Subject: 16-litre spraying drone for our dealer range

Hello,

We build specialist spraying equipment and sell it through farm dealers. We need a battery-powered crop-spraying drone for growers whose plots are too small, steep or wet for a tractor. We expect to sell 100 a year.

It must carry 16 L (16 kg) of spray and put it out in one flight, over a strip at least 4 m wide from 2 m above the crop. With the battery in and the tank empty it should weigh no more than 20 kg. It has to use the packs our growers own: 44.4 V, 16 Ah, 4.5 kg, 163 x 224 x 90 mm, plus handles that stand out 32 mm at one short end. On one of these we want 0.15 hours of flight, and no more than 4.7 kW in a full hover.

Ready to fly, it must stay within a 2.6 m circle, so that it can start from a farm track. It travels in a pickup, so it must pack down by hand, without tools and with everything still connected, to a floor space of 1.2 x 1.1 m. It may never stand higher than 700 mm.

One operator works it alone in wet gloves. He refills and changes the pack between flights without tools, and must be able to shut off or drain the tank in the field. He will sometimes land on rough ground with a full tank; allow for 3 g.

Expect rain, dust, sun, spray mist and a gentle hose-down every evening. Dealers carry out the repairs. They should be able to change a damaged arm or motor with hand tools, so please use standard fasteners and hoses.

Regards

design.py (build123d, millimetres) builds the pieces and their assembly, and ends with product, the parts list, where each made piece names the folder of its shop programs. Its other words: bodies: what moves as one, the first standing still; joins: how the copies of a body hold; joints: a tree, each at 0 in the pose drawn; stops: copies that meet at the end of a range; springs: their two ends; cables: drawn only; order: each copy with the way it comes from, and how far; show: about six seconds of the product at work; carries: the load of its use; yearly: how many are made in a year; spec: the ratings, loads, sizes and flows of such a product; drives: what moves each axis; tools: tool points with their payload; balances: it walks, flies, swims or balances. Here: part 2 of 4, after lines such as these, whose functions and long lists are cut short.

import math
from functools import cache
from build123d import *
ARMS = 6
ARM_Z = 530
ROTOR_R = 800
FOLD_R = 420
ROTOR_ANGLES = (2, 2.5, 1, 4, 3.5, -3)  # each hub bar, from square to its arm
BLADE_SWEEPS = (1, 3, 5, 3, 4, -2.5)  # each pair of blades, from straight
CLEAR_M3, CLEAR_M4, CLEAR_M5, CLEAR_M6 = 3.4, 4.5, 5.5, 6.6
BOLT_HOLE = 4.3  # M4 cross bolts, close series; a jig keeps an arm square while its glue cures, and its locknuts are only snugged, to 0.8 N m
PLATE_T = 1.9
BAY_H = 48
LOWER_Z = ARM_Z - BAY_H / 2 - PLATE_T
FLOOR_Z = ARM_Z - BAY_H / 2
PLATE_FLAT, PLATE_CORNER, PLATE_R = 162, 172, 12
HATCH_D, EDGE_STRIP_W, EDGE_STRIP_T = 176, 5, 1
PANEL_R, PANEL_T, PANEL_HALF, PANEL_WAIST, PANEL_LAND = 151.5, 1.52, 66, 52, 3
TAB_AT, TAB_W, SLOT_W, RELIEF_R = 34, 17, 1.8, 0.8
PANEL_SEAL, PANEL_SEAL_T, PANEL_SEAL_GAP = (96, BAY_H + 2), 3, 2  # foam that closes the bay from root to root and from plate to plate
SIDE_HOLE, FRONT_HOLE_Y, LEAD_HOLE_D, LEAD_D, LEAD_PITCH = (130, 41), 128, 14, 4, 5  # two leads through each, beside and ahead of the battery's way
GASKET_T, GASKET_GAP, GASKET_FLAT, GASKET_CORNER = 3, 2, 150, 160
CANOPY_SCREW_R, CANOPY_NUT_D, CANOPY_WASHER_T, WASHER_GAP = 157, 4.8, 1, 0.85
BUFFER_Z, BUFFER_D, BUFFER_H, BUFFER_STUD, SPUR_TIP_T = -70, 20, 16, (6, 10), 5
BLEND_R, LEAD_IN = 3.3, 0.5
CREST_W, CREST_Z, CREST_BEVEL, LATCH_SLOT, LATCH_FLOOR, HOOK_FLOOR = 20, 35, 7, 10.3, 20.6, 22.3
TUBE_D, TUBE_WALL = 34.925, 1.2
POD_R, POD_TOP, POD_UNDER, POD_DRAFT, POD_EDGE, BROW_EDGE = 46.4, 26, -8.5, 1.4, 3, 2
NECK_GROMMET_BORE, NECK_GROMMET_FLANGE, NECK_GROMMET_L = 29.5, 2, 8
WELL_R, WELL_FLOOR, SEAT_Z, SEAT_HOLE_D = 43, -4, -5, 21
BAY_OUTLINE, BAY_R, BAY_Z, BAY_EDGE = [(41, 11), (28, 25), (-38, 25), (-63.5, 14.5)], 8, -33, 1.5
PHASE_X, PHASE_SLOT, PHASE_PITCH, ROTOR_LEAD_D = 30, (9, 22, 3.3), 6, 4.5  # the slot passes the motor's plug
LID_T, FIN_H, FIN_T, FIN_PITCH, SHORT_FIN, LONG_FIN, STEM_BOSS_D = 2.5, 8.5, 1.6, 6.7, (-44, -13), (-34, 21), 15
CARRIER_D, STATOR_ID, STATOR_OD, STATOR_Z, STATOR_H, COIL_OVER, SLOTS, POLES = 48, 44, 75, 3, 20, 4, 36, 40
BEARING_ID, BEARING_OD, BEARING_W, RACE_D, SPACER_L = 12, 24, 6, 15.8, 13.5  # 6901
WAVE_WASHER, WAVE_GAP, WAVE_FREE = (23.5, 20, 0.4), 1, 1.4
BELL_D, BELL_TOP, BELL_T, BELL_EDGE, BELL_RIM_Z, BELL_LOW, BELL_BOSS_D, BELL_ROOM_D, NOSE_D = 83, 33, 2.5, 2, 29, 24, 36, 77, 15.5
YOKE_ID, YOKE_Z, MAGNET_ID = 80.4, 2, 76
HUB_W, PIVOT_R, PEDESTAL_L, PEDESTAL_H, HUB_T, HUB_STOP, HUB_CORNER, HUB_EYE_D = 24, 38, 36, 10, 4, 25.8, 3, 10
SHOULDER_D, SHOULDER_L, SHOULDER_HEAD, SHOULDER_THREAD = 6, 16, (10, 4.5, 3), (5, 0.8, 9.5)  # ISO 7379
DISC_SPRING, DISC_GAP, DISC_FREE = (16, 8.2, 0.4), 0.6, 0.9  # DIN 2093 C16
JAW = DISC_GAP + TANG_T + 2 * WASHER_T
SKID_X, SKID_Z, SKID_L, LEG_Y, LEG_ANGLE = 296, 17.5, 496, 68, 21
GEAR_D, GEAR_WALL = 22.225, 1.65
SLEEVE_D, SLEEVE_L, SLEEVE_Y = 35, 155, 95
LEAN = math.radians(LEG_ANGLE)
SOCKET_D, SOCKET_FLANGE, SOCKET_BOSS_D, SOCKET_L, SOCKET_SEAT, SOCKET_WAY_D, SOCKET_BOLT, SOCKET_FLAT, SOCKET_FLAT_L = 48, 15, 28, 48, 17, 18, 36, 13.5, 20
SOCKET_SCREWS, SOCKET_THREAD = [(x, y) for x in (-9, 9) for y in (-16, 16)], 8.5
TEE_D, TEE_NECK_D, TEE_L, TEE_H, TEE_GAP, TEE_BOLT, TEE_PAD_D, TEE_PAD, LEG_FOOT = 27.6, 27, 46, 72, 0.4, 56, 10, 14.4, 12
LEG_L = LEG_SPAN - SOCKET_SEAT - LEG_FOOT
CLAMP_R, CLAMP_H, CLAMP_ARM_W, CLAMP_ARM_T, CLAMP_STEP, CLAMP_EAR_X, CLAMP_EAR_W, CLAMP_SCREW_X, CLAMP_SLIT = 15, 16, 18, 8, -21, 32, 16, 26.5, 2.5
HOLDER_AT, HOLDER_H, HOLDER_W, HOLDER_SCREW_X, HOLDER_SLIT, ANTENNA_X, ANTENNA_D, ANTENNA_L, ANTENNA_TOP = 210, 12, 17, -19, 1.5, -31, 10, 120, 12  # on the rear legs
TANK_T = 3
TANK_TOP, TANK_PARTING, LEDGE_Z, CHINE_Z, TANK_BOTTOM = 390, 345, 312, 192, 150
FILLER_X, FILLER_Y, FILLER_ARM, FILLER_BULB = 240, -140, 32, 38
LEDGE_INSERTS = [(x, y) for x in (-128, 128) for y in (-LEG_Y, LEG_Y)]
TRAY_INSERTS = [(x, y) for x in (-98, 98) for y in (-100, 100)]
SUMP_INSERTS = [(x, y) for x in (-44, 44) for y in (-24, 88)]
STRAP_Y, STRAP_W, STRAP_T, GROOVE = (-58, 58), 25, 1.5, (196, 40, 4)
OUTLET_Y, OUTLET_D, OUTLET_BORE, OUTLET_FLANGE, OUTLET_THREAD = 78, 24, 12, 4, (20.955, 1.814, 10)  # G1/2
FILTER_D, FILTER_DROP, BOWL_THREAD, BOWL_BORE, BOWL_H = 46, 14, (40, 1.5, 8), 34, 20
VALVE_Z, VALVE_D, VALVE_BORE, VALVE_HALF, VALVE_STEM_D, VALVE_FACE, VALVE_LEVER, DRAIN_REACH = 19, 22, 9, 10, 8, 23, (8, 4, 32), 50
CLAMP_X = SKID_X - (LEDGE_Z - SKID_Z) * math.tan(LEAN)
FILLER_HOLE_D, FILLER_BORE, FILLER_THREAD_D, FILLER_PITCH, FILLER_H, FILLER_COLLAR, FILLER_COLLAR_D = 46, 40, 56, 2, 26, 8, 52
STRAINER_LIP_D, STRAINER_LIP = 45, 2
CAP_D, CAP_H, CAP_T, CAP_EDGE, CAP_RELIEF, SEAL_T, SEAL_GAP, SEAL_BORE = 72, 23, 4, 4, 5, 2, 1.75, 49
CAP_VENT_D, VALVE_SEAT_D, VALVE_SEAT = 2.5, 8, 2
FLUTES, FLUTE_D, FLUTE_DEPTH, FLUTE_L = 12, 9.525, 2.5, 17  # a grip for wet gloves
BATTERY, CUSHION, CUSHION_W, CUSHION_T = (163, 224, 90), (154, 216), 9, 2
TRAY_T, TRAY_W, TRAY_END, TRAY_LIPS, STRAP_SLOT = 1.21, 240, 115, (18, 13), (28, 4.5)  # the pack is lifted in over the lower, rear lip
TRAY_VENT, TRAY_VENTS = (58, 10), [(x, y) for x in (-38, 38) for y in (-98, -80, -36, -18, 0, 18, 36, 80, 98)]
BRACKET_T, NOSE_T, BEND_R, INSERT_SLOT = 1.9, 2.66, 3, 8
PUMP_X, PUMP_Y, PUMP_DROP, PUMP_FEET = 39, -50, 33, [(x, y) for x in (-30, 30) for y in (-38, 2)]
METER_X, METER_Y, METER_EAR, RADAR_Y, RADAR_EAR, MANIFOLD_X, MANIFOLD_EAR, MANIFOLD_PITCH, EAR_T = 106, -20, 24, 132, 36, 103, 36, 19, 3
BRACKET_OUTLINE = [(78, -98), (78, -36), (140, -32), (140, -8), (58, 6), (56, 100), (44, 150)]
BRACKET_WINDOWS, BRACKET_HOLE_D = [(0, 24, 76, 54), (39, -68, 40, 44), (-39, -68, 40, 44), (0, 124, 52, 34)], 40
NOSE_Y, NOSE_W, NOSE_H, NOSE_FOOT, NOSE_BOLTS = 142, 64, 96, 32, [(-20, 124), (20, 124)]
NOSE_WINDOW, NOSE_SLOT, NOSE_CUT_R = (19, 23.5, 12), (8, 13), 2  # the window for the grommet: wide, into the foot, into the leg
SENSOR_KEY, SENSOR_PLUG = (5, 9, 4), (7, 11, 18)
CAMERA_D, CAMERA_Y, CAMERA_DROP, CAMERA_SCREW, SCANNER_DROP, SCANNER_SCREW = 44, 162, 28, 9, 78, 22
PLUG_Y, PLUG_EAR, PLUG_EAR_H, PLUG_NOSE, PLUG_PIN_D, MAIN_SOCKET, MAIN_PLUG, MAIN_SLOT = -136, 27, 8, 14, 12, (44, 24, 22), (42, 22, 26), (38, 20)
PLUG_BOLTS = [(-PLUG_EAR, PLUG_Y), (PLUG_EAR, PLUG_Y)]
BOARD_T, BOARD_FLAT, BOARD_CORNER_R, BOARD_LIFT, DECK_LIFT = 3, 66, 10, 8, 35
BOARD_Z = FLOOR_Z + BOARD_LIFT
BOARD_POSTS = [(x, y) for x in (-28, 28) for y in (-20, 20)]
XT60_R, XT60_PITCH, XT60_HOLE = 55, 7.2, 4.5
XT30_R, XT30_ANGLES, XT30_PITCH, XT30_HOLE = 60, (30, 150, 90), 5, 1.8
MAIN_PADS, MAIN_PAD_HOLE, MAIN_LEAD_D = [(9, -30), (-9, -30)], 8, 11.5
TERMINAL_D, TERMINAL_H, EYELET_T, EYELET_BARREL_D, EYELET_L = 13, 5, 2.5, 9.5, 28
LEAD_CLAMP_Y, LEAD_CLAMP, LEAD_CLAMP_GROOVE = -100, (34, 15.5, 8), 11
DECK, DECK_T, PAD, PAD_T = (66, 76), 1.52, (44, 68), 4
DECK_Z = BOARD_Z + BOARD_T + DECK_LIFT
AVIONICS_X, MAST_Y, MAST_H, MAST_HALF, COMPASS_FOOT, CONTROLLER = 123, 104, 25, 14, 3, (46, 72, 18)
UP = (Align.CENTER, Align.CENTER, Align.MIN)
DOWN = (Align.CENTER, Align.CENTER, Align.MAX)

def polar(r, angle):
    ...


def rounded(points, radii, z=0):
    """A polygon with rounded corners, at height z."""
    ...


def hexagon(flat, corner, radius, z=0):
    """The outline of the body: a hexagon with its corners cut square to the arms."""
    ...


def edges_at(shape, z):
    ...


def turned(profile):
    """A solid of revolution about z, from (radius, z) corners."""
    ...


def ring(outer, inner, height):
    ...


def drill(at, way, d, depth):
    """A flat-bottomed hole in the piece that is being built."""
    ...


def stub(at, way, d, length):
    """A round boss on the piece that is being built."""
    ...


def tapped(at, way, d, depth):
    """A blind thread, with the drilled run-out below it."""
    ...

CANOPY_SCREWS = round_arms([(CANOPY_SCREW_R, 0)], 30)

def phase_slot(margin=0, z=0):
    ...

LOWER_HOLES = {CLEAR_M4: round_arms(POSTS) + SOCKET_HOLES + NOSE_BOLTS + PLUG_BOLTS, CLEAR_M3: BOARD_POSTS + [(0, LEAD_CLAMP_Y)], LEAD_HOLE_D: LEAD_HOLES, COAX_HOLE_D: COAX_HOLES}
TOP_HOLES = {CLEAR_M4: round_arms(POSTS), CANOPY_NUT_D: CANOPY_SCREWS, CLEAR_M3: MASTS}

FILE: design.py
def tab_slots():
    with BuildSketch() as slots:
        with PolarLocations(PANEL_R + PANEL_T / 2, ARMS, 30):
            with Locations((0, TAB_AT), (0, -TAB_AT)):
                Rectangle(SLOT_W, TAB_W + 0.3)
    return slots.sketch


def main_slot():
    with BuildSketch() as slot:
        with Locations((0, PLUG_Y)):
            RectangleRounded(*MAIN_SLOT, 3)
    return slot.sketch


def hatch():
    with BuildSketch() as opening:
        Circle(HATCH_D / 2)
    return opening.sketch


def frame_plate(holes, opening):
    with BuildPart() as plate:
        with BuildSketch():
            add(hexagon(PLATE_FLAT, PLATE_CORNER, PLATE_R))
            add([tab_slots(), opening], mode=Mode.SUBTRACT)
            for d, places in holes.items():
                with Locations(places):
                    Circle(d / 2, mode=Mode.SUBTRACT)
        extrude(amount=PLATE_T)
    return plate.part


def make_lower_plate():
    return frame_plate(LOWER_HOLES, main_slot())


def make_top_plate():
    return frame_plate(TOP_HOLES, hatch())


def make_side_panel():
    with BuildPart() as panel:
        with BuildSketch():
            with BuildLine():
                for side in (1, -1):
                    top, land = side * BAY_H / 2, side * (BAY_H / 2 - PANEL_LAND)
                    Polyline((-PANEL_HALF, land), (-PANEL_HALF, top), (PANEL_HALF, top), (PANEL_HALF, land))
                    ThreePointArc((side * PANEL_HALF, land), (side * PANEL_WAIST, 0), (side * PANEL_HALF, -land))
            make_face()
            with Locations((TAB_AT, 0), (-TAB_AT, 0)):
                Rectangle(TAB_W, BAY_H + 2 * PLATE_T - 0.8)
                with GridLocations(TAB_W + 2 * RELIEF_R, BAY_H, 2, 2):
                    Circle(RELIEF_R, mode=Mode.SUBTRACT)
        extrude(amount=PANEL_T)
    return panel.part


def make_panel_seal():
    with BuildPart() as seal:
        with BuildSketch():
            Rectangle(*PANEL_SEAL)
        extrude(amount=PANEL_SEAL_T)
    return seal.part


def make_canopy_gasket():
    with BuildPart() as gasket:
        with BuildSketch():
            add(hexagon(PLATE_FLAT, PLATE_CORNER, PLATE_R))
            add(hexagon(GASKET_FLAT, GASKET_CORNER, PLATE_R), mode=Mode.SUBTRACT)
            with Locations(CANOPY_SCREWS):
                Circle(3, mode=Mode.SUBTRACT)
        extrude(amount=GASKET_T)
    return gasket.part


XT60_PLACES = [(*polar(XT60_R, 60 * k), 60 * k + 90) for k in range(ARMS)]
XT30_PLACES = [(*polar(XT30_R, a), a + 90) for a in XT30_ANGLES]


def board_outline():
    with BuildSketch() as outline:
        RegularPolygon(BOARD_FLAT, ARMS, major_radius=False, rotation=30)
        fillet(outline.vertices(), BOARD_CORNER_R)
    return outline.sketch


def make_power_board():
    with BuildPart() as board:
        with BuildSketch():
            add(board_outline())
            for places, d in ((BOARD_POSTS, 3.2), (MAIN_PADS, MAIN_PAD_HOLE)):
                with Locations(places):
                    Circle(d / 2, mode=Mode.SUBTRACT)
            for places, pitch, d in ((XT60_PLACES, XT60_PITCH, XT60_HOLE), (XT30_PLACES, XT30_PITCH, XT30_HOLE)):
                with Locations([Location((x, y), angle) for x, y, angle in places]):
                    with GridLocations(pitch, 0, 2, 1):
                        Circle(d / 2, mode=Mode.SUBTRACT)
        extrude(amount=BOARD_T)
    return board.part


def lead_clamp_outline():
    with BuildSketch() as outline:
        RectangleRounded(*LEAD_CLAMP[:2], 1, align=(Align.CENTER, Align.MIN))
        with Locations([(x, 0) for x, y in MAIN_PADS]):
            Circle(LEAD_CLAMP_GROOVE / 2, mode=Mode.SUBTRACT)
    return outline.sketch


def make_lead_clamp():
    """One of two halves. Bolted face to face on the floor of the bay, they squeeze the battery's leads by 0.5 and hold them clear of all metal."""
    with BuildPart() as clamp:
        extrude(lead_clamp_outline(), LEAD_CLAMP[2] / 2, both=True)
        drill((0, 0, 0), (0, 1, 0), CLEAR_M3, LEAD_CLAMP[1])
    return clamp.part


def make_controller_deck():
    with BuildPart() as deck:
        with BuildSketch():
            RectangleRounded(*DECK, 8)
            with Locations(BOARD_POSTS):
                Circle(CLEAR_M3 / 2, mode=Mode.SUBTRACT)
        extrude(amount=DECK_T)
    return deck.part


def make_damping_pad():
    with BuildPart() as pad:
        with BuildSketch():
            RectangleRounded(*PAD, 4)
            RectangleRounded(PAD[0] - 20, PAD[1] - 20, 4, mode=Mode.SUBTRACT)
        extrude(amount=PAD_T)
    return pad.part


def make_battery_cushion():
    with BuildPart() as cushion:
        with BuildSketch():
            RectangleRounded(*CUSHION, 6)
            RectangleRounded(CUSHION[0] - 2 * CUSHION_W, CUSHION[1] - 2 * CUSHION_W, 3, mode=Mode.SUBTRACT)
        extrude(amount=CUSHION_T)
    return cushion.part


def bent_corner(thickness, foot, leg, width):
    """An angle along x: its foot runs from y = 0 to -foot on z = 0, its leg rises to z = leg with its outer face at y = 0."""
    points = [(-foot, 0), (0, 0), (0, leg), (-thickness, leg), (-thickness, thickness), (-foot, thickness)]
    with BuildPart() as angle:
        with BuildSketch(Plane.YZ):
            add(rounded(points, [0, BEND_R + thickness, 0, 0, BEND_R, 0]))
        extrude(amount=width / 2, both=True)
    return angle.part


NOSE_HOLES = [(x, CAMERA_DROP, CLEAR_M3) for x in (-CAMERA_SCREW, CAMERA_SCREW)] + [(x, SCANNER_DROP, CLEAR_M3) for x in (-SCANNER_SCREW, SCANNER_SCREW)]
SENSOR_DROPS = (CAMERA_DROP, SCANNER_DROP)
CORNER_R = 5


def make_nose_bracket():
    with BuildPart() as bracket:
        add(bent_corner(NOSE_T, NOSE_FOOT, NOSE_H, NOSE_W))
        fillet(bracket.edges().filter_by(Axis.Y).group_by(Axis.Z)[-1] + bracket.edges().filter_by(Axis.Z).group_by(Axis.Y)[0], CORNER_R)
        for x, y in NOSE_BOLTS:
            drill((x, y - NOSE_Y, 0), (0, 0, 1), CLEAR_M4, NOSE_T)
        for x, z, d in NOSE_HOLES:
            drill((x, 0, z), (0, -1, 0), d, NOSE_T)
        width, foot, leg = NOSE_WINDOW
        with BuildSketch():
            RectangleRounded(width, 2 * foot, NOSE_CUT_R)
        extrude(amount=BEND_R + NOSE_T, mode=Mode.SUBTRACT)
        with BuildSketch(Plane.XZ):
            RectangleRounded(width, 2 * leg, NOSE_CUT_R)
            with Locations([(0, z) for z in SENSOR_DROPS]):  # for the plugs
                RectangleRounded(*NOSE_SLOT, NOSE_CUT_R)
        extrude(amount=NOSE_T, mode=Mode.SUBTRACT)
    return bracket.part


# ================================================================ Landing gear

PLUMB = Vector(-math.sin(LEAN), 0, -math.cos(LEAN))  # straight down, as a leg sees it
SOCKET_FACE = Plane((0, 0, 0), x_dir=(math.cos(LEAN), 0, -math.sin(LEAN)), z_dir=-PLUMB)
SOCKET_BORE, SOCKET_RISE = GEAR_D + 0.3, 10  # takes the largest drawn tube


def make_leg_socket():
    with BuildPart() as socket:
        add(turned([(SOCKET_WAY_D / 2, SOCKET_RISE), (SOCKET_D / 2, SOCKET_RISE), (SOCKET_D / 2, -SOCKET_FLANGE), (SOCKET_BOSS_D / 2, -SOCKET_FLANGE), (SOCKET_BOSS_D / 2, -SOCKET_L),
                    (SOCKET_BORE / 2 + LEAD_IN, -SOCKET_L), (SOCKET_BORE / 2, LEAD_IN - SOCKET_L), (SOCKET_BORE / 2, -SOCKET_SEAT), (SOCKET_WAY_D / 2, -SOCKET_SEAT)]))
        split(bisect_by=SOCKET_FACE, keep=Keep.BOTTOM)
        for x, y in SOCKET_SCREWS:
            tapped(SOCKET_FACE.from_local_coords((x, y)), PLUMB, 4, SOCKET_THREAD)
        with Locations([(0, side * (SOCKET_FLAT + 2), -SOCKET_L) for side in (1, -1)]):
            Box(SOCKET_BOSS_D, 4, SOCKET_FLAT_L, align=UP, mode=Mode.SUBTRACT)
        drill((0, -SOCKET_D, -SOCKET_BOLT), (0, 1, 0), BOLT_HOLE, 2 * SOCKET_D)
    return socket.part


LEG_HOLES = [(TEE_BOLT - LEG_FOOT, (1, 0, 0)), (LEG_L + SOCKET_SEAT - SOCKET_BOLT, (0, 1, 0))]


def make_leg():
    with BuildPart() as leg:
        add(ring(GEAR_D, GEAR_D - 2 * GEAR_WALL, LEG_L))
        for z, way in LEG_HOLES:
            drill(Vector(0, 0, z) - Vector(way) * GEAR_D, way, BOLT_HOLE, 2 * GEAR_D)
    return leg.part


def make_skid():
    with BuildPart() as skid:
        with BuildSketch(Plane.XZ):
            Circle(GEAR_D / 2)
            Circle(GEAR_D / 2 - GEAR_WALL, mode=Mode.SUBTRACT)
        extrude(amount=SKID_L / 2, both=True)
        for y in (LEG_Y, -LEG_Y):
            drill((-GEAR_D, y, 0), (1, 0, 0), BOLT_HOLE, 2 * GEAR_D)
    return skid.part


SLEEVE_BORE = 21.5  # grips the skid


def make_skid_sleeve():
    return ring(SLEEVE_D, SLEEVE_BORE, SLEEVE_L)


def tee_form():
    with BuildPart() as form:
        Cylinder(TEE_D / 2, TEE_L, rotation=(90, 0, 0))
        Cylinder(TEE_NECK_D / 2, TEE_H, align=UP, rotation=(0, 0, 180))
        for z in (0, TEE_BOLT):
            with Locations(Plane((TEE_PAD, 0, z), z_dir=(-1, 0, 0))):
                Cone(TEE_PAD_D / 2, TEE_PAD_D / 2 + 0.3, 3, align=UP)
        split(bisect_by=Plane.YZ.offset(TEE_GAP))
    return form.part


def tee_room():
    with BuildPart() as room:
        Cylinder(GEAR_D / 2, TEE_L, rotation=(90, 0, 0))
        Cylinder(GEAR_D / 2 - 0.8, LEG_FOOT, align=UP, rotation=(0, 0, 180))
        with Locations((0, 0, LEG_FOOT)):
            Cylinder(GEAR_D / 2, TEE_H - LEG_FOOT, align=UP, rotation=(0, 0, 180))
        for z in (0, TEE_BOLT):
            stub((0, 0, z), (1, 0, 0), CLEAR_M4, TEE_PAD)
    return room.part


def make_tee_half():
    with BuildPart() as half:
        add(tee_form())
        add(tee_room(), mode=Mode.SUBTRACT)
    return half.part


CLAMP_REACH = CLAMP_X - LEDGE_INSERTS[-1][0]
CLAMP_SHIFT = CLAMP_H * math.tan(LEAN)
CLAMP_BORE = GEAR_D + 0.15  # a close fit, so that the slit stays open on the smallest drawn tube; the pinch screw is tightened to 0.8 N m


def clamp_outline():
    with BuildSketch() as outline:
        SlotCenterPoint((CLAMP_SHIFT / 2, 0), (CLAMP_SHIFT, 0), 2 * CLAMP_R)
        SlotCenterPoint((-CLAMP_REACH / 2, 0), (0, 0), CLAMP_ARM_W)
        RectangleRounded(CLAMP_EAR_X, CLAMP_EAR_W, 1.5, align=(Align.MIN, Align.CENTER))
        fillet([v for v in outline.vertices() if 7.9 < abs(v.Y) < 9.1 and -CLAMP_R < v.X < CLAMP_R + CLAMP_SHIFT], BLEND_R)
    return outline.sketch


def make_tank_clamp():
    with BuildPart() as clamp:
        extrude(clamp_outline(), CLAMP_H, dir=(0, 0, -1))
        with Locations((CLAMP_STEP, 0, -CLAMP_ARM_T)):
            Box(CLAMP_REACH, 2 * CLAMP_R, CLAMP_H, align=(Align.MAX, Align.CENTER, Align.MAX), mode=Mode.SUBTRACT)
        Cylinder(CLAMP_BORE / 2, 4 * CLAMP_H, rotation=(0, -LEG_ANGLE, 0), mode=Mode.SUBTRACT)
        drill((-CLAMP_REACH, 0, 0), (0, 0, -1), CLEAR_M6, CLAMP_H)
        drill((CLAMP_SCREW_X, 0, -CLAMP_H / 2), (0, 1, 0), CLEAR_M4, CLAMP_EAR_W)
        drill((CLAMP_SCREW_X, 0, -CLAMP_H / 2), (0, -1, 0), 4, CLAMP_EAR_W)
        Box(2 * CLAMP_EAR_X, CLAMP_SLIT, CLAMP_H, align=(Align.MIN, Align.CENTER, Align.MAX), mode=Mode.SUBTRACT)
    return clamp.part


ANTENNA = Plane((ANTENNA_X, 0, 0), x_dir=(0, 1, 0), z_dir=PLUMB)


def make_antenna_holder():
    """It hangs an antenna plumb under a leg, below the plates, the battery and the liquid. One screw across the slit grips both."""
    with BuildPart() as holder:
        with BuildSketch():
            Circle(CLAMP_R)
            reach = ANTENNA_X - HOLDER_H / 2 * math.tan(LEAN)
            SlotCenterPoint((reach / 2, 0), (0, 0), HOLDER_W)
            Circle(SOCKET_BORE / 2, mode=Mode.SUBTRACT)
        extrude(amount=HOLDER_H / 2, both=True)
        with Locations(ANTENNA):
            Cylinder(ANTENNA_D / 2 + 0.1, 2 * HOLDER_H, mode=Mode.SUBTRACT)
        Box(-ANTENNA_X, HOLDER_SLIT, HOLDER_H, align=(Align.MAX, Align.CENTER, Align.CENTER), mode=Mode.SUBTRACT)
        drill((HOLDER_SCREW_X, -HOLDER_W / 2, 0), (0, 1, 0), CLEAR_M4, HOLDER_W)
    return holder.part


# ================================================================ On the tank


FILLER_SPIGOT_D = FILLER_HOLE_D - 0.1


def make_filler_neck():
    spigot, thread = FILLER_SPIGOT_D / 2, FILLER_THREAD_D / 2
    return turned([(FILLER_BORE / 2, -TANK_T), (spigot, -TANK_T), (spigot, 0), (FILLER_COLLAR_D / 2, 0), (FILLER_COLLAR_D / 2, FILLER_COLLAR), (thread, FILLER_COLLAR),
                   (thread, FILLER_H - 1.3), (thread - 1.3, FILLER_H), (STRAINER_LIP_D / 2, FILLER_H), (STRAINER_LIP_D / 2, FILLER_H - STRAINER_LIP), (FILLER_BORE / 2, FILLER_H - STRAINER_LIP)])


CAP_DEPTH, CAP_RELIEF_D = CAP_H - CAP_T, FILLER_THREAD_D + 1
CAP_Z = FILLER_H + SEAL_GAP - CAP_DEPTH
FLUTE_PLACES = [polar((CAP_D + FLUTE_D) / 2 - FLUTE_DEPTH, 360 / FLUTES * k) for k in range(FLUTES)]


def make_filler_cap():
    thread, relief = FILLER_THREAD_D / 2, CAP_RELIEF_D / 2
    points = [(thread, 0), (CAP_D / 2, 0), (CAP_D / 2, CAP_H), (0, CAP_H), (0, CAP_DEPTH), (relief, CAP_DEPTH), (relief, CAP_DEPTH - CAP_RELIEF), (thread, CAP_DEPTH - CAP_RELIEF)]
    with BuildPart() as cap:
        with BuildSketch(Plane.XZ):
            add(rounded(points, [0, 0, CAP_EDGE, 0, 0, 0, 0, 0]))
        revolve(axis=Axis.Z)
        for x, y in FLUTE_PLACES:
            drill((x, y, CAP_H), (0, 0, -1), FLUTE_D, FLUTE_L)
        drill((0, 0, CAP_DEPTH), (0, 0, 1), VALVE_SEAT_D, VALVE_SEAT)
        drill((0, 0, CAP_DEPTH), (0, 0, 1), CAP_VENT_D, CAP_T)
    return cap.part


def make_cap_seal():
    return ring(CAP_RELIEF_D - 0.5, SEAL_BORE, SEAL_T)


MANIFOLD_STUDS = [(x, y) for x in (MANIFOLD_X, -MANIFOLD_X) for y in (-MANIFOLD_EAR, MANIFOLD_EAR)]


def insert_slots(places):
    """Slots toward the middle of the screws' pattern, which take up the scatter of the tank's shrinkage."""
    middle = sum(map(Vector, places), Vector()) / len(places)
    with BuildSketch() as slots:
        with Locations([Location((x, y), math.degrees(math.atan2(y - middle.Y, x - middle.X))) for x, y in places]):
            SlotOverall(INSERT_SLOT, CLEAR_M5)
    return slots.sketch


def tray_openings():
    with BuildSketch() as openings:
        with Locations(TRAY_VENTS):
            SlotOverall(*TRAY_VENT)
        with Locations([(side * (BATTERY[0] + STRAP_SLOT[1] - 2) / 2, y) for side in (1, -1) for y in STRAP_Y]):
            RectangleRounded(STRAP_SLOT[1], STRAP_SLOT[0], 1)
        add(insert_slots(TRAY_INSERTS))
        with Locations(MANIFOLD_STUDS):
            Circle(2)
    return openings.sketch


def make_battery_tray():
    with BuildPart() as tray:
        for turn, lip in zip((0, 180), TRAY_LIPS):
            with Locations(Rot(0, 0, turn) * Pos(0, TRAY_END + TRAY_T)):
                add(bent_corner(TRAY_T, TRAY_END + TRAY_T, lip, TRAY_W))
        fillet([e for e in tray.edges().filter_by(Axis.Y) if e.center().Z > BEND_R + 2 * TRAY_T], CORNER_R)
        extrude(tray_openings(), TRAY_T, dir=(0, 0, 1), mode=Mode.SUBTRACT)
    return tray.part


BRACKET_STUDS = ([(side * PUMP_X + x, PUMP_Y + y) for side in (1, -1) for x, y in PUMP_FEET]
                 + [(side * METER_X + x, METER_Y) for side in (1, -1) for x in (-METER_EAR, METER_EAR)] + [(x, RADAR_Y) for x in (-RADAR_EAR, RADAR_EAR)])


def make_pump_bracket():
    outline = rounded(BRACKET_OUTLINE + [(-x, y) for x, y in reversed(BRACKET_OUTLINE)], 8)
    with BuildPart() as bracket:
        with BuildSketch():
            add(outline)
            for x, y, width, length in BRACKET_WINDOWS:
                with Locations((x, y)):
                    RectangleRounded(width, length, 8, mode=Mode.SUBTRACT)
            add(insert_slots(SUMP_INSERTS), mode=Mode.SUBTRACT)
            for places, d in ((BRACKET_STUDS, 4), ([(0, OUTLET_Y)], BRACKET_HOLE_D)):
                with Locations(places):
                    Circle(d / 2, mode=Mode.SUBTRACT)
        extrude(amount=BRACKET_T)
    return bracket.part


# ================================================================ Bought: standard parts

CAP_HEADS = {3: (5.5, 3, 2.5), 4: (7, 4, 3)}  # ISO 4762: across, high, key
BUTTON_HEADS = {3: (5.7, 1.65, 2), 4: (7.6, 2.2, 2.5), 5: (9.5, 2.75, 3), 6: (10.5, 3.3, 4)}  # ISO 7380
LOCKNUTS = {3: (5.5, 2.4, 4), 4: (7, 3.2, 5), 5: (8, 4.7, 6.2)}  # ISO 10511: across flats, hexagon, overall


@cache
def screw(d, length, button=False):
    across, high, key = (BUTTON_HEADS if button else CAP_HEADS)[d]
    head = [(across / 2, 0.15 * high), (0.4 * across, 0.6 * high), (0.26 * across, high)] if button else [(across / 2, 0.9 * high), (0.45 * across, high)]
    with BuildPart() as part:
        add(turned([(0, -length), (0.38 * d, -length), (d / 2, 0.12 * d - length), (d / 2, 0), (across / 2, 0), *head, (0, high)]))
        with BuildSketch(Plane.XY.offset(high)):
            RegularPolygon(key / 2, 6, major_radius=False)
        extrude(amount=-0.55 * high, mode=Mode.SUBTRACT)
    return part.part


def shoulder_screw(shoulder):
    """Its ground shoulder runs through both shear planes, so that no thread bears the pull of a blade or an arm."""
    (across, high, key), (d, _, length), r = SHOULDER_HEAD, SHOULDER_THREAD, SHOULDER_D / 2 - 0.015
    end = -shoulder - length
    with BuildPart() as bolt:
        add(turned([(0, end), (0.38 * d, end), (d / 2, end + 0.12 * d), (d / 2, -shoulder), (r, -shoulder), (r, 0), (across / 2, 0), (across / 2, 0.9 * high), (0.45 * across, high), (0, high)]))
        with BuildSketch(Plane.XY.offset(high)):
            RegularPolygon(key / 2, 6, major_radius=False)
        extrude(amount=-0.55 * high, mode=Mode.SUBTRACT)
    return bolt.part


def make_disc_spring():
    """As high as it stands free; in its gap it presses the blade's washers with 135 N."""
    outer, inner, thick = DISC_SPRING
    return turned([(inner / 2, 0), (outer / 2, DISC_FREE - thick), (outer / 2, DISC_FREE), (inner / 2, thick)])


def make_buffer():
    r, (d, length) = BUFFER_D / 2, BUFFER_STUD
    return turned([(0, -length), (0.38 * d, -length), (d / 2, 0.12 * d - length), (d / 2, 0), (r, 0), (r, BUFFER_H - 2), (r - 2, BUFFER_H), (0, BUFFER_H)])


@cache
def locknut(d):
    across, hexagon_h, high = LOCKNUTS[d]
    with BuildPart() as part:
        with BuildSketch():
            RegularPolygon(across / 2, 6, major_radius=False)
        extrude(amount=hexagon_h)
        with Locations((0, 0, hexagon_h)):
            Cone(0.47 * across, 0.4 * across, high - hexagon_h, align=UP)
        drill((0, 0, 0), (0, 0, 1), d, high)
    return part.part


def standoff(length, male=0):
    with BuildPart() as part:
        with BuildSketch():
            RegularPolygon(2.75, 6, major_radius=False)
        extrude(amount=length)
        drill((0, 0, length), (0, 0, -1), 3, 8)
        if male:
            stub((0, 0, 0), (0, 0, -1), 3, male)
    return part.part


def make_mast():
    with BuildPart() as part:
        add(standoff(MAST_H))
        drill((0, 0, 0), (0, 0, 1), 3, 8)
    return part.part


def make_dowel():
    return turned([(0, 0), (1.6, 0), (2, 0.4), (2, CREST_W - 0.4), (1.6, CREST_W), (0, CREST_W)])


def make_stud():
    return turned([(0, 0), (2, 0), (2, 11.5), (1.55, 12), (0, 12)])


def make_insert(d, length):
    return turned([(d / 2, 0), (d / 2 + 0.5, 0), (d / 2 + 0.5, -length), (d / 2, -length)])

def make_wave_washer():
    """Three waves, as high as they stand free."""
    outer, inner, thick = WAVE_WASHER
    rims = [Edge.make_spline([(*polar(d / 2, a), (WAVE_FREE - thick) / 2 * math.cos(math.radians(3 * a)) - thick / 2) for a in range(0, 360, 15)], periodic=True, parameters=list(range(25))) for d in (outer, inner)]
    return Solid.extrude(Face.make_surface_from_curves(*rims), (0, 0, thick))


def make_outer_ring():
    r, shield, w = BEARING_OD / 2, RACE_D / 2 + 0.1, BEARING_W
    return turned([(r, 0), (r, w), (r - 1.8, w), (r - 1.8, w - 0.3), (shield, w - 0.3), (shield, 0.3), (r - 1.8, 0.3), (r - 1.8, 0)])


def make_canopy_nut():
    r, under = CANOPY_NUT_D / 2 + 0.04, -PLATE_T - 1
    return turned([(1.5, under), (3.5, under), (3.5, -PLATE_T), (r, -PLATE_T), (r, 0), (r - 0.1, 0), (r - 0.1, GASKET_GAP), (1.5, GASKET_GAP)])


GROMMET_LIP = 1.2


def plate_grommet(hole, lead, count):
    r, lip = hole / 2, GROMMET_LIP
    with BuildPart() as grommet:
        add(turned([(0, -lip), (r + lip, -lip), (r + lip, 0), (r, 0), (r, PLATE_T), (r + lip, PLATE_T), (r + lip, PLATE_T + lip), (0, PLATE_T + lip)]))
        with GridLocations(0, LEAD_PITCH, 1, count):
            Cylinder(lead / 2, 4 * PLATE_T, mode=Mode.SUBTRACT)
    return grommet.part


def make_edge_strip():
    """A length off the roll, run round the edge of the hatch."""
    edge, wall = HATCH_D / 2, EDGE_STRIP_T
    back, lip = edge - wall, edge - wall + EDGE_STRIP_W
    return turned([(back, -wall), (lip, -wall), (lip, 0), (edge, 0), (edge, PLATE_T), (lip, PLATE_T), (lip, PLATE_T + wall), (back, PLATE_T + wall)])


def make_pod_grommet():
    with BuildPart() as grommet:
        for margin, z, high in ((GROMMET_LIP, POD_UNDER - GROMMET_LIP, GROMMET_LIP), (0, POD_UNDER, WELL_FLOOR - POD_UNDER), (GROMMET_LIP, WELL_FLOOR, GROMMET_LIP)):
            extrude(phase_slot(margin, z), high)
        for k in (-1, 0, 1):
            drill((PHASE_X, k * PHASE_PITCH, 0), (0, 0, -1), ROTOR_LEAD_D, -2 * POD_UNDER)
    return grommet.part


def make_neck_grommet():
    """It lines the tube's sawn end, and its flange covers the edge of the window into the bay."""
    bore, seat, flange = NECK_GROMMET_BORE / 2, TUBE_D / 2 - TUBE_WALL - 0.25, TUBE_D / 2
    with BuildPart() as grommet:
        with BuildSketch(Plane.XZ):
            add(rounded([(bore, -NECK_GROMMET_L), (seat, -NECK_GROMMET_L), (seat, 0), (flange, 0), (flange, NECK_GROMMET_FLANGE), (bore, NECK_GROMMET_FLANGE)], [1, 0, 0, 0, 0, 1.5]))
        revolve(axis=Axis.Z)
    return grommet.part


def make_skid_plug():
    bore, head = GEAR_D / 2 - GEAR_WALL - 0.05, SLEEVE_BORE / 2 - 0.2
    return turned([(0, 0), (bore - 1.5, 0), (bore - 1.5, -12), (bore, -12), (bore, 0), (head, 0), (head, 2), (0, 2)])


HOSE_D, HOSE_DROP = 8, 8


def hose_clip(tube):
    with BuildPart() as clip:
        with BuildSketch(Plane.YZ):
            with Locations((0, -tube / 2 - 1)):
                Rectangle(12, 6)
            with Locations((0, -tube / 2 - HOSE_DROP)):
                Circle(HOSE_D / 2 + 2)
                Circle(HOSE_D / 2 + 0.3, mode=Mode.SUBTRACT)
            Circle(tube / 2, mode=Mode.SUBTRACT)
        extrude(amount=6, both=True)
    return clip.part


# ================================================================ Bought: units

TOOTH_W, COIL_W, COIL_R = 2.2, 4.4, (26.4, 35.8)


def make_stator():
    with BuildPart() as stator:
        with BuildSketch(Plane.XY.offset(STATOR_Z)):
            Circle(COIL_R[0] - 0.4)
            with PolarLocations(STATOR_ID / 2, SLOTS):
                Rectangle((STATOR_OD - STATOR_ID) / 2 - 0.5, TOOTH_W, align=(Align.MIN, Align.CENTER))
            with PolarLocations(STATOR_OD / 2 - 0.7, SLOTS):
                Rectangle(1.2, 5)
            Circle(STATOR_ID / 2, mode=Mode.SUBTRACT)
        extrude(amount=STATOR_H)
    return stator.part


def make_winding():
    with BuildPart() as winding:
        with Locations((0, 0, STATOR_Z + STATOR_H / 2)):
            with PolarLocations(sum(COIL_R) / 2, SLOTS):
                Box(COIL_R[1] - COIL_R[0], COIL_W, STATOR_H + 2 * COIL_OVER)
                Box(COIL_R[1] - COIL_R[0], TOOTH_W, STATOR_H, mode=Mode.SUBTRACT)
        with Locations((0, 0, STATOR_Z - COIL_OVER + 0.5)):
            add(ring(2 * COIL_R[0] + 2, 2 * COIL_R[0] - 2, 2))
    return winding.part


def make_magnet_ring():
    with BuildPart() as rotor:
        with Locations((0, 0, YOKE_Z)):
            add(ring(BELL_D, YOKE_ID, BELL_RIM_Z - YOKE_Z))
        with Locations((0, 0, STATOR_Z)):
            with PolarLocations(MAGNET_ID / 2, POLES):
                Box(2.6, 5, STATOR_H, align=(Align.MIN, Align.CENTER, Align.MIN))
    return rotor.part


def case(size, radius=3):
    """A plain housing that stands on z = 0."""
    with BuildPart() as part:
        with BuildSketch():
            RectangleRounded(size[0], size[1], radius)
        extrude(amount=size[2])
        chamfer(edges_at(part.part, size[2]), min(1, radius / 2))
    return part.part


def ears(reach, width, hole, along_x=True):
    """A flange on z = 0 with a hole at each end."""
    with BuildPart() as part:
        with BuildSketch():
            SlotCenterToCenter(2 * reach, width, rotation=0 if along_x else 90)
            with Locations([(s * reach, 0) if along_x else (0, s * reach) for s in (1, -1)]):
                Circle(hole / 2, mode=Mode.SUBTRACT)
        extrude(amount=EAR_T)
    return part.part


def port(at, way, length, hose):
    """A push-in hose socket on the piece that is being built."""
    stub(at, way, hose + 6, length)
    drill(Vector(at) + Vector(way) * length, -Vector(way), hose + 0.2, 6)


SUCTION_D, PUMP_FACE, PUMP_PORT, PUMP_INLET_Z, PUMP_OUTLET_Z = 12, 54, 12, -12, 9
ESC, ESC_HEAD, ESC_BACK, ESC_LEAD_Z = (62, 34, 8), (12, 34, 22), -44, -15.5  # its leads are potted into the back of its head
MR60, MR60_NOSE, PHASE_Z = (20, 7.5, 14), 6.5, -20.5
PHASE_SOCKET = Plane((ESC_BACK + ESC_HEAD[0], 0, PHASE_Z - BAY_Z), x_dir=(0, 1, 0), z_dir=(1, 0, 0))


def make_speed_controller():
    with BuildPart() as controller:
        for size in (ESC, ESC_HEAD):
            with Locations((ESC_BACK + size[0] / 2, 0)):
                add(case(size))
        extrude(PHASE_SOCKET * xt_key(MR60, 0), MR60_NOSE + 0.5, dir=(-1, 0, 0), mode=Mode.SUBTRACT)
    return controller.part


def make_phase_plug():
    with BuildPart() as plug:
        add(case(MR60, 2.5))
        extrude(xt_key(MR60, 0), MR60_NOSE, dir=(0, 0, -1))
    return plug.part


def make_pump():
    with BuildPart() as pump:
        stub((0, -50, 0), (0, 1, 0), 46, 62)
        with BuildSketch(Plane.XZ.offset(-12)):
            RectangleRounded(50, 50, 8)
        extrude(amount=12 - PUMP_FACE)
        with Locations((0, -18, PUMP_DROP)):
            Box(74, 54, EAR_T, align=DOWN)
            Box(26, 54, 14, align=DOWN)
        for x, y in PUMP_FEET:
            drill((x, y, PUMP_DROP), (0, 0, -1), CLEAR_M4, EAR_T)
        for x, z in ((18, 18), (-18, 18), (18, -18), (-18, -18)):
            stub((x, PUMP_FACE, z), (0, 1, 0), 6, 2.5)
        port((0, PUMP_FACE, PUMP_INLET_Z), (0, 1, 0), PUMP_PORT, SUCTION_D)
        port((0, PUMP_FACE, PUMP_OUTLET_Z), (0, 1, 0), PUMP_PORT, HOSE_D)
        for y, d, length in ((-50, 8.1, 86), (-38.1, 27, 42.2), (14, 24, 16)):
            drill((0, y, 0), (0, 1, 0), d, length)
    return pump.part


def make_pump_rotor():
    with BuildPart() as rotor:
        stub((0, -50, 0), (0, 1, 0), 8, 85)
        stub((0, -38, 0), (0, 1, 0), 26, 42)
        stub((0, 17, 1.5), (0, 1, 0), 18, 10)  # the eccentric
    return rotor.part


METER_AXIS, METER_REACH = 14, 30


def make_flow_meter():
    with BuildPart() as meter:
        add(ears(METER_EAR, 12, CLEAR_M4))
        Cylinder(16, 26, align=UP)
        for way in (1, -1):
            port((0, way * 12, METER_AXIS), (0, way, 0), METER_REACH - 12, HOSE_D)
    return meter.part


MANIFOLD_H, MANIFOLD_PORT = 18, 9


def make_manifold():
    with BuildPart() as manifold:
        add(ears(MANIFOLD_EAR, 12, CLEAR_M4, along_x=False))
        add(case((18, 58, MANIFOLD_H)))
        port((9, 0, MANIFOLD_H / 2 + 0.5), (1, 0, 0), MANIFOLD_PORT, HOSE_D)
        for k in (-1, 0, 1):
            port((0, k * MANIFOLD_PITCH, MANIFOLD_H), (0, 0, 1), MANIFOLD_PORT, HOSE_D)
    return manifold.part


OUTLET_DROP, SUCTION_X, SUCTION_REACH = BRACKET_T + PUMP_DROP - PUMP_INLET_Z, 30, 18


def make_tank_outlet():
    """Its mouth lies flush with the tank's floor."""
    r, bore, (d, _, length) = OUTLET_D / 2 - 0.05, OUTLET_BORE / 2, OUTLET_THREAD
    return turned([(bore, -OUTLET_FLANGE - length), (d / 2, -OUTLET_FLANGE - length), (d / 2, -OUTLET_FLANGE), (17, -OUTLET_FLANGE), (17, 0), (r, 0), (r, TANK_T), (bore, TANK_T)])


def make_vent_valve():
    """It lets air in as the tank empties, and no liquid out."""
    flange, bore = VALVE_SEAT_D / 2 + 0.2, CAP_VENT_D / 2
    return turned([(bore, VALVE_SEAT), (flange, VALVE_SEAT), (flange, 0), (2.4, 0), (2.4, -3), (0.6, -8), (0, -8), (0, -7.5), (bore, -3)])


FILTER_TOP, FILTER_NECK_D, SCREEN_BORE = OUTLET_DROP - OUTLET_FLANGE, 30, 15


def make_suction_tee():
    """The filter's head: the liquid falls through its valve into the screen, and rises round it to the two ports. The barb takes a hose to empty the tank."""
    barrel, (lever, thick, _) = VALVE_D + 6, VALVE_LEVER
    with BuildPart() as tee:
        Cylinder(10, 2 * SUCTION_X + 20, rotation=(0, 90, 0))
        stub((0, 0, -FILTER_DROP), (0, 0, 1), FILTER_D, FILTER_DROP + 9)
        stub((0, 0, 0), (0, 0, 1), FILTER_NECK_D, FILTER_TOP)
        stub((0, VALVE_FACE, VALVE_Z), (0, -1, 0), barrel, VALVE_FACE + FILTER_NECK_D / 2 + 1)
        with Locations(Plane.YZ.offset(DRAIN_REACH) * Pos(0, VALVE_Z)):
            add(turned([(0, -DRAIN_REACH), (6, -DRAIN_REACH), (6, -6), (6.6, -6), (5.6, 0), (0, 0)]))
        for x in (-9, 9):  # the lever's stops
            stub((x, VALVE_FACE, VALVE_Z + lever / 2 + 1.5), (0, 1, 0), 3, thick + 1)
        for x in (SUCTION_X, -SUCTION_X):
            port((x, 0, 0), (0, -1, 0), SUCTION_REACH, SUCTION_D)
            drill((x, 0, 0), (0, -1, 0), 9, SUCTION_REACH)
        Cylinder(5, 2 * SUCTION_X + 10, rotation=(0, 90, 0), mode=Mode.SUBTRACT)
        drill((0, 0, -FILTER_DROP), (0, 0, 1), BOWL_THREAD[0], BOWL_THREAD[2] + 0.5)
        drill((0, 0, -FILTER_DROP), (0, 0, 1), BOWL_BORE, FILTER_DROP + 6)
        stub((0, 0, 6), (0, 0, -1), SCREEN_BORE - 0.2, FILTER_DROP)
        drill((0, 0, FILTER_TOP), (0, 0, -1), OUTLET_THREAD[0], OUTLET_THREAD[2] + 1)
        drill((0, 0, FILTER_TOP), (0, 0, -1), VALVE_BORE, FILTER_TOP + FILTER_DROP)
        drill((0, 0, VALVE_Z), (1, 0, 0), VALVE_BORE, DRAIN_REACH)
        drill((0, -VALVE_HALF, VALVE_Z), (0, 1, 0), VALVE_D, 2 * VALVE_HALF)
        drill((0, 0, VALVE_Z), (0, 1, 0), VALVE_STEM_D, VALVE_FACE)
    return tee.part


def make_valve_plug():
    """Its port is a T. With the lever down the tank feeds the filter; a quarter turn toward the barb shuts the tank, and one away from it
    opens the tank to the barb alone. Its seals aren't drawn"""
    width, thick, length = VALVE_LEVER
    with BuildPart() as plug:
        Cylinder(VALVE_D / 2 - 0.03, 2 * VALVE_HALF - 0.1, rotation=(90, 0, 45))
        stub((0, 0, 0), (0, 1, 0), VALVE_STEM_D - 0.1, VALVE_FACE + 1)
        with BuildSketch(Plane.XZ.offset(-VALVE_FACE - 1)):
            SlotCenterPoint((0, -length / 2), (0, 0), width)
        extrude(amount=-thick)
        Cylinder(VALVE_BORE / 2, VALVE_D, mode=Mode.SUBTRACT)
        drill((0, 0, 0), (-1, 0, 0), VALVE_BORE, VALVE_D)
    return plug.part


def make_filter_bowl():
    """It comes off with its screen, once the valve is shut. The mesh over the windows and the O-ring aren't drawn"""
    (d, _, length), floor = BOWL_THREAD, 2.5 - BOWL_H
    with BuildPart() as bowl:
        stub((0, 0, floor), (0, 0, 1), SCREEN_BORE + 2, length + 2 - floor)
        drill((0, 0, floor), (0, 0, 1), SCREEN_BORE, BOWL_H + length)
        with Locations([Pos(0, 0, floor + 2) * Rot(0, 0, turn) for turn in (0, 90)]):
            Box(BOWL_BORE, 9, BOWL_H, align=UP, mode=Mode.SUBTRACT)
        add(turned([(0, -BOWL_H), (d / 2 - 2, -BOWL_H), (d / 2, 2 - BOWL_H), (d / 2, -4), (FILTER_D / 2, -4), (FILTER_D / 2, 0), (d / 2, 0), (d / 2, length), (BOWL_BORE / 2, length),
                    (BOWL_BORE / 2, floor), (0, floor)]))
        with Locations((0, 0, -4)):
            with PolarLocations(d / 2, 8):  # ribs for the fingers
                Box(4, 3, BOWL_H - 7, align=DOWN)
    return bowl.part


def make_strainer():
    r, lip = FILLER_BORE / 2 - 0.3, STRAINER_LIP_D / 2 - 0.2
    return turned([(r - 4, -55), (r - 3, -55), (r, 0), (lip, 0), (lip, STRAINER_LIP), (r - 1, STRAINER_LIP), (r - 1, 0)])


NOZZLE_INLET = (-26, -14)


def make_nozzle():
    with BuildPart() as nozzle:
        add(turned([(0, 9), (4, 9), (4, 0), (9, 0), (9, -30), (13, -30), (13, -42), (6, -44), (6, -49), (3, -52), (0, -52)]))
        port((-5, 0, NOZZLE_INLET[1]), (-1, 0, 0), -NOZZLE_INLET[0] - 5, HOSE_D)
        stub((5, 0, NOZZLE_INLET[1]), (1, 0, 0), 12, 10)
        stub((15, 0, NOZZLE_INLET[1]), (1, 0, 0), 20, 9)  # anti-drip valve
        with Locations((0, 0, -52)):
            Box(1, 14, 5, mode=Mode.SUBTRACT)
    return nozzle.part


HANDLE_X, HANDLE_Z, HANDLE, HANDLE_BAR = 56, 50, (16, 32, 70), 8


def make_battery():
    with BuildPart() as battery:
        Box(*BATTERY, align=UP)
        fillet(battery.edges(), 4)
        with BuildSketch(*(Plane.YZ.offset(x) for x in (HANDLE_X, -HANDLE_X))):  # two handles at its rear
            with Locations((-BATTERY[1] / 2, HANDLE_Z)):
                RectangleRounded(2 * HANDLE[1], HANDLE[2], HANDLE_BAR + 4)
                RectangleRounded(2 * (HANDLE[1] - HANDLE_BAR), HANDLE[2] - 2 * HANDLE_BAR, 4, mode=Mode.SUBTRACT)
        extrude(amount=HANDLE[0] / 2, both=True)
    return battery.part


def make_strap():
    high = BATTERY[2] + CUSHION_T + TRAY_T
    with BuildPart() as strap:
        with BuildSketch(Plane.XZ):
            with Locations((0, high / 2)):
                RectangleRounded(BATTERY[0] + 2 * STRAP_T, high + 2 * STRAP_T, 1 + STRAP_T)
                RectangleRounded(BATTERY[0], high, 1, mode=Mode.SUBTRACT)
        extrude(amount=STRAP_W / 2, both=True)
    return strap.part


def make_main_socket():
    """A closed cup that stands on the floor of the bay, over the opening for the plug. Its moulded gasket isn't drawn"""
    with BuildPart() as socket:
        add(case(MAIN_SOCKET, 2))
        with BuildSketch():
            SlotCenterToCenter(2 * PLUG_EAR, 12)
        extrude(amount=PLUG_EAR_H)
        extrude(xt_key(MAIN_SLOT, 0), PLUG_NOSE + 0.5, dir=(0, 0, 1), mode=Mode.SUBTRACT)
        for x, y in MAIN_PADS:
            stub((x, 0, PLUG_NOSE + 0.5), (0, 0, -1), PLUG_PIN_D, PLUG_NOSE - 1)
        for x, y in PLUG_BOLTS:
            drill((x, 0, 0), (0, 0, 1), 4, PLUG_EAR_H)
    return socket.part


def make_main_plug():
    with BuildPart() as plug:
        with Locations(Plane((0, 0, -PLATE_T), z_dir=(0, 0, -1), x_dir=(1, 0, 0))):
            add(case(MAIN_PLUG))
        extrude(xt_key(MAIN_SLOT, -PLATE_T), PLATE_T + PLUG_NOSE, dir=(0, 0, 1))
        for x, y in MAIN_PADS:  # the battery's side is the shrouded one
            drill((x, 0, PLUG_NOSE), (0, 0, -1), PLUG_PIN_D, PLUG_NOSE)
    return plug.part


def make_main_terminal():
    pin = MAIN_PAD_HOLE / 2 - 0.1
    return turned([(3, -BOARD_T - 1.5), (pin, -BOARD_T - 1.5), (pin, 0), (TERMINAL_D / 2, 0), (TERMINAL_D / 2, TERMINAL_H), (3, TERMINAL_H)])


def make_main_eyelet():
    """The tube lug on a battery lead; its barrel points to -y."""
    with BuildPart() as eyelet:
        with BuildSketch():
            SlotCenterPoint((0, -4), (0, 0), TERMINAL_D)
            Circle(3.2, mode=Mode.SUBTRACT)
        extrude(amount=EYELET_T)
        stub((0, -EYELET_L, EYELET_BARREL_D / 2 + 0.1), (0, 1, 0), EYELET_BARREL_D, EYELET_L - 9)
        drill((0, -EYELET_L, EYELET_BARREL_D / 2 + 0.1), (0, 1, 0), 7, 13)
    return eyelet.part


XT60, XT30 = (16, 8, 8, XT60_PITCH, XT60_HOLE), (10.2, 5.2, 6, XT30_PITCH, XT30_HOLE)  # long, wide, high, pitch, pin


def xt_key(size, z):
    """The keyed outline on which socket and plug meet."""
    x, y = size[0] / 2 - 1, size[1] / 2 - 0.9
    return rounded([(-x, -y), (x - 1.5, -y), (x, 1.5 - y), (x, y - 1.5), (x - 1.5, y), (-x, y)], 0, z)


def xt_socket(size):
    long, wide, high, pitch, pin = size
    with BuildPart() as socket:
        Box(long, wide, high, align=UP)
        extrude(xt_key(size, high), high - 1, dir=(0, 0, 1))
        with GridLocations(pitch, 0, 2, 1):
            Cylinder(pin / 2 - 0.1, BOARD_T + 1.5, align=DOWN)
    return socket.part


def xt_plug(size):
    long, wide, high = size[:3]
    with BuildPart() as plug:
        with Locations((0, 0, high)):
            Box(long, wide, 2 * high, align=UP)
        extrude(xt_key(size, high), high - 0.5, dir=(0, 0, 1), mode=Mode.SUBTRACT)
    return plug.part


def sensor_key():
    """The keyed nose on which a sensor's socket and its plug meet; it stands on z = 0."""
    x, y = SENSOR_KEY[0] / 2, SENSOR_KEY[1] / 2
    with BuildPart() as key:
        extrude(rounded([(-x, -y), (x, -y), (x, y - 1.5), (x - 1.5, y), (1.5 - x, y), (-x, y - 1.5)], 0), SENSOR_KEY[2], dir=(0, 0, 1))
    return key.part


def make_sensor_plug():
    with BuildPart() as plug:
        with Locations(Rot(0, 180, 0)):
            add(case(SENSOR_PLUG, 2))
        add(sensor_key())
    return plug.part


def make_antenna():
    r, tip = ANTENNA_D / 2, ANTENNA_L - ANTENNA_TOP
    return turned([(0, -ANTENNA_TOP), (r - 2, -ANTENNA_TOP), (r, 2 - ANTENNA_TOP), (r, 20), (r - 1.5, tip - 2), (r - 3, tip), (0, tip)])


def make_camera():
    with BuildPart() as camera:
        stub((0, 0, 0), (0, 1, 0), 30, 10)
        with Locations((0, CAMERA_Y - NOSE_Y, 0)):
            Sphere(CAMERA_D / 2, rotation=(90, 0, 0))
        split(bisect_by=Plane.XZ, keep=Keep.BOTTOM)
        drill((0, CAMERA_Y - NOSE_Y + CAMERA_D / 2 - 3, 0), (0, 1, 0), 12, 4)
        for x in (-CAMERA_SCREW, CAMERA_SCREW):
            drill((x, 0, 0), (0, 1, 0), 3, 8)
        with Locations(Rot(-90, 0, 0)):
            add(sensor_key(), mode=Mode.SUBTRACT)
    return camera.part


SCANNER, RADAR = (76, 46, 17), (56, 44, 18)


def make_obstacle_radar():
    with BuildPart() as radar:
        add(case(SCANNER, 6))
        for x in (-SCANNER_SCREW, SCANNER_SCREW):
            drill((x, 0, 0), (0, 0, 1), 3, 8)
        add(sensor_key(), mode=Mode.SUBTRACT)
    return radar.part


def make_terrain_radar():
    with BuildPart() as radar:
        add(ears(RADAR_EAR, 12, CLEAR_M4))
        add(case(RADAR, 6))
    return radar.part


FRONT_SOCKET_PITCH = 12


def make_flight_controller():
    with BuildPart() as controller:
        add(case(CONTROLLER))
        with Locations((0, 0, CONTROLLER[2] / 2)):  # keyed sockets
            with GridLocations(CONTROLLER[0], 11, 2, 6):
                Box(4, 9, 5, mode=Mode.SUBTRACT)
            with Locations([(k * FRONT_SOCKET_PITCH, CONTROLLER[1] / 2) for k in (-1, 0, 1)]):
                Box(9, 4, 5, mode=Mode.SUBTRACT)
    return controller.part


def make_compass():
    with BuildPart() as puck:
        add(turned([(0, 0), (25, 0), (25, 10), (21, 14), (0, 14)]))
        for x in (-MAST_HALF, MAST_HALF):
            drill((x, 0, 0), (0, 0, 1), CLEAR_M3, COMPASS_FOOT)
            drill((x, 0, COMPASS_FOOT), (0, 0, 1), 6.5, 14)
    return puck.part


POWER_MODULE, RECEIVER, COAX_SOCKET_X = (36, 54, 14), (30, 46, 13), 6


def make_receiver():
    with BuildPart() as receiver:
        add(case(RECEIVER))
        for x in (-COAX_SOCKET_X, COAX_SOCKET_X):  # MMCX
            drill((x, -RECEIVER[1] / 2, RECEIVER[2] / 2), (0, 1, 0), 3.5, 3)
    return receiver.part


# ================================================================ Places


def aim(at, way):
    """The place whose z points along way: for a screw, from the work to its head."""
    return Plane(at, z_dir=way).location


def spot(place, x=0, y=0, z=0):
    return [round(v, 3) for v in (place * Pos(x, y, z)).position]


def heading(place, x=0, y=0, z=0):
    return [round(b - a, 5) for a, b in zip(place.position, (place * Pos(x, y, z)).position)]


X, Y, Z, NX, NY, NZ = (1, 0, 0), (0, 1, 0), (0, 0, 1), (-1, 0, 0), (0, -1, 0), (0, 0, -1)
FLIP = Rot(0, 180, 0)
WORLD = Location()
ARM = [Rot(0, 0, 360 / ARMS * k) * Pos(0, 0, ARM_Z) for k in range(ARMS)]
FOLD = [a * Pos(FOLD_R, 0, 0) for a in ARM]
MOTOR = [a * Pos(ROTOR_R, 0, 0) for a in ARM]
HUB = [m * Pos(0, 0, BELL_TOP) * Rot(0, 0, 90 + angle) for m, angle in zip(MOTOR, ROTOR_ANGLES)]
PIVOT = [h * Rot(0, 0, half) * Pos(PIVOT_R, 0, PEDESTAL_H + HUB_T) for h in HUB for half in (0, 180)]
SWEEP = [side * angle for angle in BLADE_SWEEPS for side in (1, -1)]
BLADE = [p * Pos(0, 0, (JAW + DISC_GAP) / 2) * Rot(0, 0, angle) for p, angle in zip(PIVOT, SWEEP)]
LID = [m * Pos(0, 0, BAY_Z) for m in MOTOR]
STEM = [lid * Pos(0, 0, -LID_T - FIN_H) for lid in LID]
SIDE = [Rot(0, 0, 0), Rot(0, 0, 180)]
SKID = [s * Pos(SKID_X, 0, SKID_Z) * Rot(0, -LEG_ANGLE, 0) for s in SIDE]
LEG = [s * Pos(0, y, 0) for s in SKID for y in (LEG_Y, -LEG_Y)]
HOLDER = [leg * Pos(0, 0, HOLDER_AT) for leg in LEG[1:3]]
CLAMP = [s * Pos(CLAMP_X, y, LEDGE_Z) for s in SIDE for y in (LEG_Y, -LEG_Y)]
FILLER = [Pos(x, FILLER_Y, TANK_TOP) for x in (FILLER_X, -FILLER_X)]
BRACKET_Z = TANK_BOTTOM - BRACKET_T
TRAY_Z = TANK_TOP + TRAY_T
PUMP = [Pos(x, PUMP_Y, BRACKET_Z - PUMP_DROP) for x in (PUMP_X, -PUMP_X)]
XT60_AT, XT30_AT = ([Pos(x, y, BOARD_Z + BOARD_T) * Rot(0, 0, angle) for x, y, angle in places] for places in (XT60_PLACES, XT30_PLACES))
PANEL = [a * Rot(0, 0, 180 / ARMS) * Plane((PANEL_R, 0, 0), x_dir=Y, z_dir=X).location for a in ARM]
ROOT_CLIP_X, TUBE_CLIP_X = 300, 600
CONTROLLER_Z = DECK_Z + DECK_T + PAD_T
PLUG = Pos(0, PLUG_Y, FLOOR_Z)
FILTER = Pos(0, OUTLET_Y, TANK_BOTTOM - OUTLET_DROP)
TERMINAL = [Pos(x, y, BOARD_Z + BOARD_T) for x, y in MAIN_PADS]
LEAD_CLAMP_AT = Pos(0, LEAD_CLAMP_Y, FLOOR_Z + LEAD_CLAMP[1])
SENSOR = [Plane((0, NOSE_Y, LOWER_Z - drop), x_dir=X, z_dir=Y).location for drop in SENSOR_DROPS]

# ================================================================ Pieces

ALU, HARD_ALU, SHEET_ALU, CAST_ALU, NYLON = "aluminium 6061-T6", "aluminium 7075-T6", "aluminium 5052-H32", "aluminium A356", "PA6-GF30"
CARBON, GRAPHITE, BLACK, WHITE = "#3a3a3c plastic", "#404042 anodised aluminium", "black plastic", "white plastic"


def made(name, material, finish, **more):
    return {name: {"folder": name.lower().replace(" ", "_"), "material": material, "finish": finish, **more}}


def bought(name, what, finish=None, material=None, grams=None, **more):
    facts = {"finish": finish, "material": material, "grams": grams, **more}
    return {name: {"bought": what, **{key: value for key, value in facts.items() if value}}}


def thread(male, d, pitch, start, way, length):
    return {"male": male, "d": d, "pitch": pitch, "from": list(start), "to": [a + length * b for a, b in zip(start, way)]}


PUMP_UNIT = "brushless motor with driver and diaphragm pump head, 48 V 60 W, 5 L/min, 8 bar"
FILTER_UNIT = "suction filter head with three-way plug valve, drain barb and level switch, sealed swivel G1/2 to 2 x 12 mm push-in"
STATOR_UNIT = "wound frameless outrunner stator 75 x 20, 0.35 insulated laminations, 36 slots, 100 rpm/V, 48 V 54 A 2700 W"
FASTENERS = {
    "Lower root screw": "ISO7380 M4x10", "Top root screw": "ISO7380 M4x10", "Socket screw": "ISO7380 M4x8", "Fork bolt": "ISO4762 M4x50", "Fork nut": "ISO10511 M4",
    "Fold nut": "ISO7040 M5", "Lug bolt": "ISO4762 M4x45", "Lug nut": "ISO10511 M4", "Pod bolt": "ISO4762 M4x50", "Pod nut": "ISO10511 M4", "Carrier screw": "ISO4762 M4x12", "Shaft screw": "ISO7380 M5x10",
    "Lid screw": "ISO4762 M3x8", "Hub screw": "ISO4762 M4x35", "Blade nut": "ISO7040 M5", "Leg bolt": "ISO4762 M4x35", "Leg nut": "ISO10511 M4",
    "Tee bolt": "ISO7380 M4x35", "Tee nut": "ISO10511 M4", "Pinch screw": "ISO4762 M4x16", "Tank screw": "ISO7380 M6x20", "Tray screw": "ISO7380 M5x8", "Bracket screw": "ISO7380 M5x8",
    "Bracket nut": "ISO10511 M4", "Manifold nut": "ISO10511 M4", "Board screw": "ISO7380 M3x6", "Deck screw": "ISO7380 M3x6", "Nose bolt": "ISO7380 M4x12", "Nose nut": "ISO10511 M4",
    "Sensor screw": "ISO7380 M3x8", "Plug bolt": "ISO7380 M4x8", "Mast screw": "ISO7380 M3x8", "Compass screw": "ISO4762 M3x8", "Canopy screw": "ISO7380 M3x8",
    "Terminal screw": "ISO7380 M6x10", "Clamp bolt": "ISO4762 M3x40", "Clamp nut": "ISO10511 M3", "Holder bolt": "ISO7380 M4x25", "Holder nut": "ISO10511 M4"}
BLACKENED = ("Fork", "Lug", "Pod", "Hub", "Blade", "Leg", "Tee", "Pinch", "Holder")  # black oxide on stainless; the others are bright
# Screws in metal threads are set with thread locker. The shaft screw carries lift only: the torque goes from bell to hub by four screws.


def fastener(name):
    standard, size = FASTENERS[name].split()
    d, _, length = size[1:].partition("x")
    return screw(int(d), int(length), standard == "ISO7380") if length else locknut(int(d))


PIECES = {}
